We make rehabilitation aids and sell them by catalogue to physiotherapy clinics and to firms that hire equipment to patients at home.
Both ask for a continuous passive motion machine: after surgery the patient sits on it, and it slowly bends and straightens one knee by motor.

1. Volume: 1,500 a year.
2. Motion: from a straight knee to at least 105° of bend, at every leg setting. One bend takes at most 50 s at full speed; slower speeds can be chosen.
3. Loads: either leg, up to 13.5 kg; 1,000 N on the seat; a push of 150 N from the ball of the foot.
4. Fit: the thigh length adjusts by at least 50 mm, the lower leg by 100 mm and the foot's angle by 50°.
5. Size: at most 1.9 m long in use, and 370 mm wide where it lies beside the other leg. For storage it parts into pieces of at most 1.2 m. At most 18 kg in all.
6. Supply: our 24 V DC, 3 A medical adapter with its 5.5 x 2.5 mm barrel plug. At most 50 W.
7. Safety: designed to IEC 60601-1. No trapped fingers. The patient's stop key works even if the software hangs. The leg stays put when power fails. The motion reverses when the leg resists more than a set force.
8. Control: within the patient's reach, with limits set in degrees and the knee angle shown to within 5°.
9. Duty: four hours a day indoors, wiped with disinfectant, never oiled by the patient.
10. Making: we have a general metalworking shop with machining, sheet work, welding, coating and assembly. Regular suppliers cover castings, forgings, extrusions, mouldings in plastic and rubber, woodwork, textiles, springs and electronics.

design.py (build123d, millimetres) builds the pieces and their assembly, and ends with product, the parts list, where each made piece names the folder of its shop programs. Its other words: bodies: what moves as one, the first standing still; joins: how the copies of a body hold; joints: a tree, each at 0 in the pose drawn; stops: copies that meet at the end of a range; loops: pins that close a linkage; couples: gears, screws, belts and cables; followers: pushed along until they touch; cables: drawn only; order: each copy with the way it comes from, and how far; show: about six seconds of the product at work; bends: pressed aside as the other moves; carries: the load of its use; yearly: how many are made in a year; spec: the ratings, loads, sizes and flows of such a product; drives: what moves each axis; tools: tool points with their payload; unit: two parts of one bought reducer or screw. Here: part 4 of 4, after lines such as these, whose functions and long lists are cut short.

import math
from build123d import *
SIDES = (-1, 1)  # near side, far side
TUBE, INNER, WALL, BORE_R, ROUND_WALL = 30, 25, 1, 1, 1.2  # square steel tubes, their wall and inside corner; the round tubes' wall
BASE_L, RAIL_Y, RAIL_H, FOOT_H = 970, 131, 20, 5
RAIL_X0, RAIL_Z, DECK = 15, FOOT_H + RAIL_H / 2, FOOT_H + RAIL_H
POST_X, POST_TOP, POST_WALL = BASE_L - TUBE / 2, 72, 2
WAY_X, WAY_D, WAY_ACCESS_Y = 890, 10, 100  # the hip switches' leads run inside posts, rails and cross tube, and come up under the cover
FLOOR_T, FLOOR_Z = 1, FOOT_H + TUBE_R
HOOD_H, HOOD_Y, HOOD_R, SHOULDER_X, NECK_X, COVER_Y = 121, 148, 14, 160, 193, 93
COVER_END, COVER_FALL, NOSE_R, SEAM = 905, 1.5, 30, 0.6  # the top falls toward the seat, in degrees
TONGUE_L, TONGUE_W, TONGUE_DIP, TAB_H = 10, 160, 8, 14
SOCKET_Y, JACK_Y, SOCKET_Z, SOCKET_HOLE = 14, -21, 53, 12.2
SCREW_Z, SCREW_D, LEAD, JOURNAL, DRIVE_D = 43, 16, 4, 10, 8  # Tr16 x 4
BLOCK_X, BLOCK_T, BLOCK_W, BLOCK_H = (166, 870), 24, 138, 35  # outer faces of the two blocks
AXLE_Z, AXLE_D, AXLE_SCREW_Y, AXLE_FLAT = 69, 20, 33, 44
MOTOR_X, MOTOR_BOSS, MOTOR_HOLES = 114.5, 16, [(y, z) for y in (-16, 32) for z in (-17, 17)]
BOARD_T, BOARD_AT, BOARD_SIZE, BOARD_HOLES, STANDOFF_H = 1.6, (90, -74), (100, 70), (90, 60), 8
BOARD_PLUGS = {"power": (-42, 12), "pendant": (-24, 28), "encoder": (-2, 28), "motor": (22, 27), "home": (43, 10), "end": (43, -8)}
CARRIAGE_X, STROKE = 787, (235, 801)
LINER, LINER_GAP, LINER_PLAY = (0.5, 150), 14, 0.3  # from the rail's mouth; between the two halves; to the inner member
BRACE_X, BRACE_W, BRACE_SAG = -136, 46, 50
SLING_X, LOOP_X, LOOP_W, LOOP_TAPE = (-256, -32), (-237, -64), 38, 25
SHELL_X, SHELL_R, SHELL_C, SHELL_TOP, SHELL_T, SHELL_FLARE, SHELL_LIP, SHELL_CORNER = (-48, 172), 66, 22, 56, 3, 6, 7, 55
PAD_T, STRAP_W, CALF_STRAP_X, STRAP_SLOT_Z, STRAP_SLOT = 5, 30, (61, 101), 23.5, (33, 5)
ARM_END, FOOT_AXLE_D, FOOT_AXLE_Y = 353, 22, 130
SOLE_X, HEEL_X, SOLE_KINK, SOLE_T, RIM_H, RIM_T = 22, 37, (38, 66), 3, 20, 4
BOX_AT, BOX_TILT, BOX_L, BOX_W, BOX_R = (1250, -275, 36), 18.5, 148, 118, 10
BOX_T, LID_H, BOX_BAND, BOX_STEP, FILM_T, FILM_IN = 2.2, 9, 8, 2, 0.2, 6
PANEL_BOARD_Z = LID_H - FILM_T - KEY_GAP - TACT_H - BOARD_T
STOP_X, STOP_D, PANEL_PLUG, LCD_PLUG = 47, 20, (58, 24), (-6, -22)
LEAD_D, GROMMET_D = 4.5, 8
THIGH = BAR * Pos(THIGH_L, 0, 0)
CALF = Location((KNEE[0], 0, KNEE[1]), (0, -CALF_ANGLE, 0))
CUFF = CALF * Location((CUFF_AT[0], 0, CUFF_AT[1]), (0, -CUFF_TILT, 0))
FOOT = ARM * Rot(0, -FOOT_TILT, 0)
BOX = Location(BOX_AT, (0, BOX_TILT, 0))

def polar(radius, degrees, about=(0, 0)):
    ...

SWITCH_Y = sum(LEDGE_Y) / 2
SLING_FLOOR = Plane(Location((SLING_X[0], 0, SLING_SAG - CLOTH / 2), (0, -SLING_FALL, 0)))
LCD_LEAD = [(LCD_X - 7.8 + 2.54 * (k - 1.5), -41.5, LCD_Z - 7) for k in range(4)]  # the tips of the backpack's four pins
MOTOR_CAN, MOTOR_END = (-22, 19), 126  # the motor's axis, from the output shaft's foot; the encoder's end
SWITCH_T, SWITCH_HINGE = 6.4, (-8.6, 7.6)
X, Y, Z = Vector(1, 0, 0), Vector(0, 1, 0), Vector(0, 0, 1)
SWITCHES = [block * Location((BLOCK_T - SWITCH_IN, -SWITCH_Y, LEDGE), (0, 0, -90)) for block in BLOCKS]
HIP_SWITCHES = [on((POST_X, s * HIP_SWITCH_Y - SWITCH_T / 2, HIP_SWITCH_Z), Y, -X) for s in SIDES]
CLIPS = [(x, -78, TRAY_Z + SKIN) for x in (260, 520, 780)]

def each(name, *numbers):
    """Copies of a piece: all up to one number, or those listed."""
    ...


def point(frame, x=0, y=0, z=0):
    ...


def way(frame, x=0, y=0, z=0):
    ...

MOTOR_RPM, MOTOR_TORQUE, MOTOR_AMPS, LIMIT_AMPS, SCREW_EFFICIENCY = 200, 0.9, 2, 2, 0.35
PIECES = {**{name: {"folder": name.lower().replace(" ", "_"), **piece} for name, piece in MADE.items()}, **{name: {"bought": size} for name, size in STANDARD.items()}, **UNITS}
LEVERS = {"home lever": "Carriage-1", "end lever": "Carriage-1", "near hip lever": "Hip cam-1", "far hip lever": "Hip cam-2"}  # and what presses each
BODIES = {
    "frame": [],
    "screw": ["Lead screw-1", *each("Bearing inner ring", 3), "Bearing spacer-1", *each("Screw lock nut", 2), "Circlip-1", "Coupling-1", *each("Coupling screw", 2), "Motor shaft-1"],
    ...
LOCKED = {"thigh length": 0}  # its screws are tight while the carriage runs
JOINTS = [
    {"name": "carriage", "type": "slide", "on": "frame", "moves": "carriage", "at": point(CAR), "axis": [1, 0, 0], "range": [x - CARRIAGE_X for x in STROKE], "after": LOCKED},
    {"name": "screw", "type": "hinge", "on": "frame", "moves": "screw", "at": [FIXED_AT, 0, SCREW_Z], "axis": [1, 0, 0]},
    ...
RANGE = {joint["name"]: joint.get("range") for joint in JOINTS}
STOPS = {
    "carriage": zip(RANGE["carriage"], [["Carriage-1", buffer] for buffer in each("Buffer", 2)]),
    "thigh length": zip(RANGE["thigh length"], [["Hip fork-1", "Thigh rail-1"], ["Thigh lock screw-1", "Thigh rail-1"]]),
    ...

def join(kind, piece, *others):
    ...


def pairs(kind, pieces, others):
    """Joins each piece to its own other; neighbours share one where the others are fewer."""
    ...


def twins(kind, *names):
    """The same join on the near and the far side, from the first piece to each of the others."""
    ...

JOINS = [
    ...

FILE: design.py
    *twins("crimp", "Rivet nut", "Thigh bar"), *join("snap", "Circlip-1", "Lead screw-1"), *twins("snap", "Snap button", "Foot arm"),
    *pairs("snap", each("Hole plug", 1, 3, 2, 4), each("Side rail", 2)), *pairs("snap", each("Cable bush", 3), [*each("Side rail", 2), "Hip cross tube-1"]), *twins("snap", "Post bush", "Hip post"),
    *twins("rests", "Seat hook", "Seat pin"),
    # Self-adhesive or glued
    *pairs("glue", each("Rubber foot", 8), each("Side rail", 2)), *join("glue", "Tray-1", *each("Cable clip", 3)), *join("glue", "Long cover-1", *each("Slot flap", 4)), *join("glue", "Brace skid-1", "Thigh brace-1"),
    *pairs("glue", each("Tube liner", 8), [*each("Thigh rail", 2), *each("Calf rail", 2)]), *join("glue", "Calf liner-1", "Calf shell-1"), *join("glue", "Shin liner-1", "Shin plate-1"),
    *join("glue", "Sole pad-1", "Foot plate-1"), *join("glue", "Heel pad-1", "Foot cradle-1"), *join("glue", "Controller lid-1", "Panel film-1", "Display window-1"),
    *join("glue", "Seat board-1", "Seat foam-1", "Seat cover-1", *each("Seat foot", 8)),  # the cover is stapled as well
    # Straps and loops take hold of hook tape that is stuck on these pieces, and peel off again
    *join("glue", "Shin plate-1", *each("Shin tape", 2)), *join("glue", "Instep pad-1", *each("Instep tape", 2)), *pairs("glue", each("Rail tape", 4), each("Thigh rail", 2)),
    *twins("tie", "Calf strap", "Shin tape"), *twins("tie", "Foot strap", "Instep tape"), *pairs("tie", each("Sling loop", 4), each("Thigh rail", 2)),
    # The band opens along either hem: each closure's hook half is sewn to the sling, and its loop half to the band
    *join("sew", "Thigh sling-1", *each("Sling loop", 4), *each("Band closure", 2)), *join("sew", "Thigh band-1", *each("Band closure", 2)),
    # A hook tab is sewn to the free end of each strap and loop, and closes it on itself
    *twins("sew", "Calf strap tab", "Calf strap"), *twins("sew", "Foot strap tab", "Foot strap"), *pairs("sew", each("Loop tab", 4), each("Sling loop", 4)),
    # Each strap is sewn round its ring and threaded through the slots
    *join("tie", "Calf shell-1", *each("Calf strap", 2)), *join("tie", "Foot plate-1", *each("Foot strap", 2)), *pairs("tie", each("Strap ring", 4), [*each("Calf strap", 2), *each("Foot strap", 2)]),
]


def put(what, source=None, travel=20, **more):
    what = [what] if isinstance(what, str) else what
    return {"put": what, **({"from": list(source), "travel": travel} if source else {}), **more}


def from_outside(what, travel=20, sense=1):
    """Copies in turn from the near and the far side."""
    return [put(what[k::2], sense * s * Y, travel) for k, s in enumerate(SIDES)]


def group(name, *steps):
    return {"group": name, "steps": list(steps)}


def bearing(n):
    return [f"Bearing outer ring-{n}", f"Bearing inner ring-{n}"]


def bushes(first, name="Pivot bush"):
    return from_outside([f"{name}-{first}", f"{name}-{first + 1}"], 10)


def liners(first, along, across):
    """Each half goes down the rail's middle, and is then laid against its wall, where its pip finds the hole."""
    return [put(f"Tube liner-{first + k}", path=[list(s * across * (WALL + 0.5)), list(-along * (LINER[1] + 5))]) for k, s in enumerate(SIDES)]


THIGH_X, THIGH_Z, CALF_X, CALF_Z, CUFF_X, CUFF_Z, FOOT_X, FOOT_Z = [Vector(way(frame, *axis)) for frame in (THIGH, CALF, CUFF, FOOT) for axis in (X, Z)]
BOX_Z = Vector(way(BOX, *Z))
BOTH = list(zip((1, 2), SIDES, ("near", "far")))
# The screws of drive and axle and the drag screws go in with medium threadlocker; the lead screw is greased. The covers go on last, and come off with the linkage in place.
# The hip switches are set to click with the thigh frame at 65 degrees. The tabs are sewn on beforehand, and it is the strap that is threaded through its ring
ORDER = [
    put("Side rail-1"), put(["Motor cross tube-1", "Hip cross tube-1"], Y), put("Side rail-2", Y), put("End bracket-1", -X, 40), put("Motor floor-1", -Z), put(each("Cover tab", 2), X),
    put(each("Hip post", 2), X), put(each("Post cap", 2), -Z, 5), *from_outside(each("Seat pin", 2), 10, -1), put([*each("Hip bracket", 2), *each("Cover lug", 2)], Z), *from_outside(each("Hip sleeve", 2), 40),
    put([*each("Floor nut", 2), *each("Standoff", 4), *each("Rubber foot", 8)], -Z, 10), put(each("Castor nut", 8), X, 10), *from_outside(each("Cover nut", 1, 2, 5, 6), 5, -1), *bushes(1), *bushes(3),
    *[put(f"Cable bush-{n}", path=[[0, -s * 18, 0], [0, 0, -DECK]]) for n, s, side in BOTH], put("Cable bush-3", Z, 10),
    *[put(f"Post bush-{n}", path=[[10, 0, 0], [0, -s * 6, 0], [0, 0, -DECK]]) for n, s, side in BOTH],
    *[group(f"{side} hip switch", put(f"Switch carrier-{n}"), put([f"Limit switch-{n + 2}", f"Switch lever-{n + 2}"], s * Y), put(each("Hip switch screw", n, n + 2), s * Y)) for n, s, side in BOTH],
    *[put(f"@{side} hip switch", -Z, POST_TOP + 10) for n, s, side in BOTH], *from_outside(each("Carrier screw", 4), 10, -1),
    *[group(f"{end} block", put(f"Screw block-{n}"), put(f"Buffer nut-{n}", -s * X), put(f"Buffer-{n}", -s * X)) for n, s, end in zip((1, 2), SIDES, ("home", "end"))],
    group("screw drive", put("Carriage-1"), put(each("Shaft bush", 1, 2), -X), put([*each("Shaft bush", 3, 4), "Felt wiper-1"], X, 40), put(["Lead screw-1", "Lead nut-1"], X, 700),
          put(each("Nut screw", 2), X), put(each("Guide shaft", 2), -X, 130), put("@home block", -X, 55), put(bearing(2), -X, 50), put(bearing(1), -X, 40), put("Bearing cap-1", -X, 30),
          put([*each("Drive screw", 2), "Bearing spacer-1"], -X, 30), *[put(nut, -X, 25) for nut in each("Screw lock nut", 2)], put("@end block", X, 30), put(bearing(3), X), put("Circlip-1", X, 10),
          put([*each("Shaft screw", 4), "Axle-1"], Z), put(each("Axle screw", 2), Z, 30),
          *[put([f"Limit switch-{n}", f"Switch lever-{n}"], Z) for n in (1, 2)], put(each("Switch screw", 4), Z)),
    put("@screw drive", Z, 100), put(each("Block washer", 4), -Z, 35), put(each("Block screw", 4), -Z, 35), put("Coupling-1", -X),
    group("motor", put(["Gear motor-1", "Motor shaft-1"]), put("Motor bracket-1", X, 25), put(each("Drive screw", 3, 4, 5, 6), X)),
    put("@motor", path=[[-30, 0, 0], [0, 0, 100]]), put([*each("Bracket screw", 2), *each("Coupling screw", 2), "Motor board-1"], Z, 80), put(each("Board screw", 4), Z),
    *[group(f"{side} foot arm", put(f"Foot stub-{n}"), put(f"Foot arm-{n}", CALF_X), put(f"Tilt disc-{n}", -s * Y), put(f"Disc rib-{n}", s * Y, 100),
            put([f"Drag nut-{n}", f"Stub plug-{n}"], s * Y), put(f"Snap button-{n}", CALF_X, 70)) for n, s, side in BOTH],
    *[group(f"{side} calf frame", put(f"Calf rail-{n}"), put(f"Strut-{n}", -CALF_Z), put(f"Strut sleeve-{n}", s * Y, 30), put(f"Gusset-{n}", s * Y), put(f"Knee fork-{n}", CALF_X), put(f"Knee cap-{n}", CALF_Z), put(f"Knee rib-{n}", -CALF_Z),
            put(f"Cuff hanger-{n}", -s * Y), *bushes(2 * n - 1, "Axle bush"), *liners(2 * n + 3, CALF_X, Y), put(f"@{side} foot arm", -CALF_X, 300)) for n, s, side in BOTH],
    group("foot plate", put("Foot plate-1"), put("Sole pad-1", FOOT_X), put(each("Foot strap", 2), in_place="threaded"), put(each("Strap ring", 3, 4), in_place="threaded"),
          *[put(f"Foot strap tab-{n}", s * FOOT_Z, STRAP_W + 5) for n, s, side in BOTH], group("instep pad", put("Instep pad-1"), put(each("Instep tape", 2), FOOT_X)), put("@instep pad", FOOT_Z, 100)),
    group("foot unit", put("Foot cradle-1"), *from_outside(each("Cradle nut", 2), 10, -1), put("Heel pad-1", FOOT_Z), put("@foot plate", path=[way(FOOT, 0, 0, 15), way(FOOT, 30)]), put(each("Shell screw", 5, 6, 7, 8), -FOOT_X),
          put("Foot axle-1", Y, 2 * FOOT_AXLE_Y), *from_outside(each("Friction plate", 2), 80)),
    put("@near calf frame", -Y, 45), put("@foot unit", Y, 75), put("@far calf frame", Y, 75),
    *from_outside(each("Clamp washer", 2)), *from_outside([*each("Foot clamp bolt", 2), *each("Drag screw", 2)], 25),
    *from_outside(each("Pivot washer", 5, 6)), *from_outside(each("Pivot nut", 5, 6)),
    *[group(f"{side} thigh bar", put(f"Thigh bar-{n}"), put(f"Hip fork-{n}", -THIGH_X), put(f"Hip cam-{n}", -THIGH_X, 45), put(f"Rivet nut-{n}", s * Y)) for n, s, side in BOTH],
    group("thigh frame", put(each("Thigh rail", 2)), put(each("Knee lug", 2), THIGH_X), *from_outside(each("Knee sleeve", 2), 30), put("Thigh brace-1", THIGH_Z), *bushes(5), *bushes(7),
          *liners(1, THIGH_X, THIGH_Z), *liners(3, THIGH_X, -THIGH_Z), put("Brace skid-1", THIGH_X, BRACE_W + 5), put(each("Rail tape", 4), THIGH_Z),
          put("@near thigh bar", -THIGH_X, 160), put("@far thigh bar", -THIGH_X, 160), *from_outside(each("Thigh lock screw", 2))),
    put("@thigh frame", X, 60), *from_outside([*each("Hip screw", 2), *each("Knee screw", 2)], 60, -1), *from_outside(each("Pivot washer", 4)), *from_outside(each("Pivot nut", 4)),
    put(each("Sling loop", 4), in_place="wound"), *[put(each("Loop tab", n, n + 2), -s * THIGH_X, LOOP_W + 2) for n, s, side in BOTH], put("Thigh sling-1", -THIGH_Z, 90),
    group("thigh band", put("Thigh band-1"), *from_outside(each("Band closure", 2))), put("@thigh band", -THIGH_Z),
    group("cuff", put("Cuff cradle-1"), *from_outside(each("Cuff stop nut", 2), 5, -1), put("Calf shell-1", CUFF_Z, 80), put(each("Shell screw", 4), -CUFF_Z), put("Calf liner-1", CUFF_Z, 110),
          put(each("Calf strap", 2), in_place="threaded"), *[put(ring, in_place="threaded") for ring in each("Strap ring", 2)],
          *[put(f"Calf strap tab-{n}", s * CUFF_X, STRAP_W + 5) for n, s, side in BOTH],
          group("shin plate", put("Shin plate-1"), put("Shin liner-1", -CUFF_Z, 30), put(each("Shin tape", 2), CUFF_Z)), put("@shin plate", path=[way(CUFF, 0, 0, -15), way(CUFF, 200)])),
    *from_outside(each("Cuff slider", 2), 5, -1), put("@cuff", CALF_Z, 130), put(each("Cuff washer", 2), -CALF_Z, 25),
    *[step for name in ("Cuff journal", "Friction washer", "Spring seat", "Cuff spring", "Cuff stop sleeve") for step in from_outside(each(name, 2))], *from_outside(each("Cuff washer", 3, 4)),
    *from_outside([*each("Cuff clamp bolt", 2), *each("Cuff stop screw", 2)], 30), *[put(f"Cuff nut-{n}", path=[[0, -s * 10, 0], way(CUFF, -70)]) for n, s, side in BOTH],
    group("long cover", put("Long cover-1"), *from_outside([*each("Cover nut", 3, 4), *each("Slot flap", 4)], 5, -1)),
    put("@long cover", path=[[0, 0, 78], [-COVER_END, 0, 0]]), *from_outside(each("Cover screw", 5, 6), 10),
    group("tray", put("Tray-1"), put(each("Cable clip", 3), Z, 60)), put("@tray", -Z, 60), *from_outside(each("Cover screw", 4), 60), *from_outside(each("Hole plug", 4), 10),
    group("housing", put("Housing wall-1"), put("Housing lid-1", Z), put("Housing tongue-1", -Z), put("Controller socket-1", -X),
          put(["Power socket-1", "Power contacts-1"], -X, 25), put(["Socket nut-1", "Power socket nut-1"], X)),
    put("@housing", path=[[-TONGUE_L - 2, 0, 0], [0, 0, HOOD_H]]), *[put([f"Castor fork-{n}", f"Castor wheel-{n}"], -X) for n in (1, 2)], put(each("Castor screw", 8), -X, 60),
    group("seat bracket", put("Seat bar-1"), *from_outside(each("Seat hook", 2)), put(each("Seat strap", 2), X)),
    group("seat", put("Seat board-1"), put(each("Tee nut", 4), Z), put("Seat foam-1", Z), put("Seat cover-1", Z, 35), put([*each("Seat washer", 4), *each("Seat foot", 8)], -Z),
          put("@seat bracket", -Z, 50), put(each("Seat screw", 4), -Z)),
    put("@seat", path=[[0, 0, 20], [60, 0, 0]]),
    group("controller", put("Controller lid-1"), put("Display window-1", BOX_Z), put("Panel film-1", BOX_Z), put(["Stop key-1", "Lead grommet-1"], -BOX_Z), put("Panel board-1", -BOX_Z), put(each("Controller screw", 4), -BOX_Z),
          put([f"Display {part}-1" for part in ("board", "bezel", "screen", "backpack")], -BOX_Z), put(each("Display screw", 4), -BOX_Z), put("Controller base-1", -BOX_Z), put(each("Controller screw", 5, 6, 7, 8), -BOX_Z, 70)),
    put("@controller", Z, 80), put("Lead plug-1", -X),
]


def cable(d, finish, *through):
    """Each point has three coordinates and the way that the cable runs there."""
    return {"d": d, "finish": finish, "through": [["frame", [round(v, 2) for v in at], [round(v, 3) for v in Vector(heading).normalized()]] for at, heading in through]}


def down_to(plug):
    """The last stretch of a lead, into its socket on the motor board."""
    x, y, z = BOARD_AT[0] + BOARD_PLUGS[plug][0], BOARD_AT[1] + BOARD_PLUGS[plug][1], FLOOR_Z + STANDOFF_H + BOARD_T
    return [((x, y, z + 12), -Z), ((x, y, z), -Z)]


def hip_lead(s, switch):
    """From a hip switch down its post, along rail and cross tube, and up to the end switch's tags."""
    x, y, z = point(SWITCHES[1], -8 * s, -9.3, SWITCH_T / 2)
    rail, bend, beside, wide = s * RAIL_Y, 12, s * 1.5, WAY_X - 4 + 6 * s
    return cable(2.5, "black rubber", (point(switch, 0, -9.3, SWITCH_T / 2), -Z), ((POST_X, rail, RAIL_Z + bend), -Z), ((POST_X - bend, rail, RAIL_Z), -X), ((WAY_X + bend, rail, RAIL_Z), -X),
                 ((WAY_X, rail - s * bend, RAIL_Z), -s * Y), ((WAY_X, beside + s * 10, DECK - 13), -s * Y), ((WAY_X, beside, DECK - 3), Z), ((WAY_X, beside, DECK + 5), Z),
                 ((wide, y - 14, z - 2), (0, 1, 0.3)), ((BLOCK_X[1] + 2 * s, y, z), -X), ((x, y, z), -X))


CAN_X, CAN_Z = MOTOR_X + MOTOR_CAN[0], SCREW_Z + MOTOR_CAN[1]
TAGS = [point(switch, 0, -9.3, SWITCH_T / 2) for switch in SWITCHES]
ON_FLOOR, IN_CLIP = LEAD_D / 2 + 0.1, CLIPS[0][2] + 3.5
CABLES = [
    cable(LEAD_D, "#8c8c8c rubber", ((-35, SOCKET_Y, SOCKET_Z), -X), ((-72, -6, 36), (-0.4, -0.7, -0.6)), ((-70, -80, ON_FLOOR + 2), (0.25, -1, -0.1)), ((-20, -175, ON_FLOOR), (1, -0.8, 0)),
          ((80, -200, ON_FLOOR), X), ((340, -188, ON_FLOOR), (1, 0.07, 0)), ((630, -165, ON_FLOOR), X), ((915, -172, ON_FLOOR), X), ((1200, -182, ON_FLOOR), X), ((1342, -201, ON_FLOOR), (1, -0.7, 0)), ((1362, -249, ON_FLOOR + 1), (-0.1, -1, 0.05)),
          (point(BOX, BOX_L / 2 + 9), way(BOX, -1)), (point(BOX, BOX_L / 2 - BOX_T - 2), way(BOX, -1))),
    *[cable(1.1, f"{colour} rubber", (point(BOX, BOX_L / 2 - BOX_T - 2, *polar(1.3 * (k > 0), 60 * k)), way(BOX, -1)), (point(BOX, 62 + 0.6 * k, 9, 0.5 + 0.5 * k), way(BOX, -0.1, 1, 0.2)),
            (point(BOX, PANEL_PLUG[0], PANEL_PLUG[1] + 2 * k - 6, PANEL_BOARD_Z + BOARD_T), way(BOX, 0, 0.3, -1))) for k, colour in enumerate(("red", "black", "white", "green", "yellow", "blue", "orange"))],
    *[cable(1.1, f"{colour} rubber", *[(point(BOX, *at), way(BOX, *heading)) for at, heading in (
        ((x, y, z), -Y), ((x + 2, y - 2.5, z - 3), (1, 0, -1)), ((-30, 1.2 * k - 49, z - 5), X), ((-21, 1.2 * k - 47, -2), (0.6, 0.4, 1)), ((-12 - 0.4 * k, 1.6 * k - 33, 3.5), (0.3, 1, 0.2)),
        ((LCD_PLUG[0], LCD_PLUG[1] + 2 * k - 3, PANEL_BOARD_Z + BOARD_T), -Z))]) for k, ((x, y, z), colour) in enumerate(zip(LCD_LEAD, ("black", "red", "white", "yellow")))],
    # These two have loops of over 300, so that the housing can stand beside the frame while they are plugged in
    cable(3.5, "red rubber", ((18, JACK_Y, SOCKET_Z), X), ((36, -45, 56), -Y), ((30, -105, 62), -Y), ((30, -126, 84), Z), ((30, -105, 106), Y), ((40, -50, 106), Y), ((48, -32, 84), -Z), *down_to("power")),
    cable(4, "grey rubber", ((18, SOCKET_Y, SOCKET_Z), X), ((42, 38, 55), Y), ((42, 85, 60), Y), ((42, 107, 82), Z), ((42, 85, 104), -Y), ((58, -10, 100), (0.2, -1, -0.2)), *down_to("pendant")),
    cable(3.5, "red rubber", ((CAN_X, 100, CAN_Z + 21), Z), ((100, 70, 100), -Y), ((110, -20, 98), -Y), *down_to("motor")),
    cable(3, "black rubber", ((CAN_X, 119, CAN_Z + 18), Z), ((85, 85, 106), -Y), ((86, -20, 102), -Y), *down_to("encoder")),
    cable(2.5, "black rubber", (TAGS[0], -X), ((160, -SWITCH_Y, TAGS[0][2]), -X), *down_to("home")),
    cable(2.5, "black rubber", (TAGS[1], X), ((872, SWITCH_Y, TAGS[1][2]), X), ((886, 12, 52), -Y), ((886, -58, 38), (0, -1, -0.2)), ((866, CLIPS[0][1], 33), -X), ((842, CLIPS[0][1], 30), (-1, 0, -0.3)),
          *[((x + a, y, IN_CLIP), -X) for x, y, z in CLIPS[::-1] for a in (10, -10)], ((196, CLIPS[0][1], 31), (-1, 0, 0.25)), ((152, -82, 40), -X), *down_to("end")),
    *[hip_lead(s, switch) for s, switch in zip(SIDES, HIP_SWITCHES)],
]

RATED = round(2 * math.pi * MOTOR_TORQUE * 1000 * SCREW_EFFICIENCY / LEAD)  # N at the carriage
LEG = {"Thigh sling-1": (point(THIGH * SLING_FLOOR.location, (SLING_X[1] - SLING_X[0]) / 2), 8.5), "Calf shell-1": (point(CUFF, 60, 0, SHELL_C - SHELL_R), 3.85), "Foot plate-1": (point(FOOT, HEEL_X), 1.15)}  # kg of a large leg

product = {
    "name": "Knee continuous passive motion machine",
    "yearly": 1500,
    "pieces": PIECES,
    "bodies": BODIES,
    "joins": JOINS,
    "joints": JOINTS,
    "loops": [{"between": ["calf", "carriage"], "at": [CARRIAGE_X, 0, AXLE_Z], "axis": [0, 1, 0]}],
    "couples": [{"follows": "screw", "drive": "carriage", "ratio": -360 / LEAD, "between": ["Lead screw-1", "Lead nut-1"], "unit": True}],
    "drives": [{"joint": "carriage", "by": ["Gear motor-1", "Motor shaft-1"], "rated": RATED, "peak": round(RATED * LIMIT_AMPS / MOTOR_AMPS), "speed": round(MOTOR_RPM * LEAD / 60)}],
    "stops": [{"joint": name, "at": at, "between": between} for name, ends in STOPS.items() for at, between in ends],
    "followers": [{"joint": name, "between": [f"Switch lever-{n}", cam], "toward": -1} for n, (name, cam) in enumerate(LEVERS.items(), 1)],
    "bends": [[f"Snap button-{n}", f"Calf rail-{n}"] for n in (1, 2)],
    "tools": [{"on": copy, "at": at, "payload_kg": kg} for copy, (at, kg) in LEG.items()],
    "carries": [{"on": ["Seat cover-1"], "newtons": 1000}, *[{"on": [copy], "newtons": round(9.81 * kg)} for copy, (at, kg) in LEG.items()]],
    # Electrics. Supply: 24 V 3 A from a medical-grade mains adapter (left out), through the power socket, the red lead and a 2.5 A plug-in fuse on the motor board.
    # 5 V 0.2 A: from the motor board's regulator, for both controllers, the encoder and the display.
    # Gear motor, 2 A rated: H-bridge on the motor board, red lead. The bridge itself holds the current to the force that is set, and never above 2 A; the controller reverses there.
    # Its Hall encoder: two inputs, black lead.
    # Home and end switch: normally closed, black leads; the far one is clipped along the tray. Each shuts off its direction at the bridge, without software, and has an input as well.
    # Hip switches: normally closed, black two-core leads through the frame's tubes, spliced in series with the end switch at its tags. Any one of the three, or a broken lead, ends the bending stroke.
    # Panel board: 5 V, two serial lines, the stop loop and the start line, through the grey lead, its plug and the controller socket. Display: 5 V and I2C, on its own lead from the panel board.
    # Stop key: its normally closed contacts lie in the coil circuit of the relay that feeds the H-bridge. The relay holds itself by its second contact, and only while the controller's heartbeat runs;
    # after a stop, a power cut or a hung program, nothing but the start key pulls it in again.
    # No brake: the screw, with 5 degrees of lead, locks itself.
    "cables": CABLES,
    "order": ORDER,
    "show": [{"move": move | LOCKED, "seconds": seconds} for move, seconds in (({"carriage": RANGE["carriage"][0] + 2, "cuff tilt": -19}, 2.4), ({"foot tilt": -15}, 0.5), ({"foot tilt": 0}, 0.5),
                                                                               ({"carriage": RANGE["carriage"][1] - 2, "cuff tilt": 0}, 2.4), ({"carriage": 0}, 0.3))],
    "spec": {"grams": 15000,
             "volts": 24, "watts": 50, "size": [1700, None, None],
             "loads": [{"joint": "carriage", "newtons": RATED},
                       {"on": "Foot plate-1", "newtons": 150, "way": way(FOOT, -1), "at": point(FOOT, SOLE_X, 0, 150)}]},  # the ball of the foot pushes
}
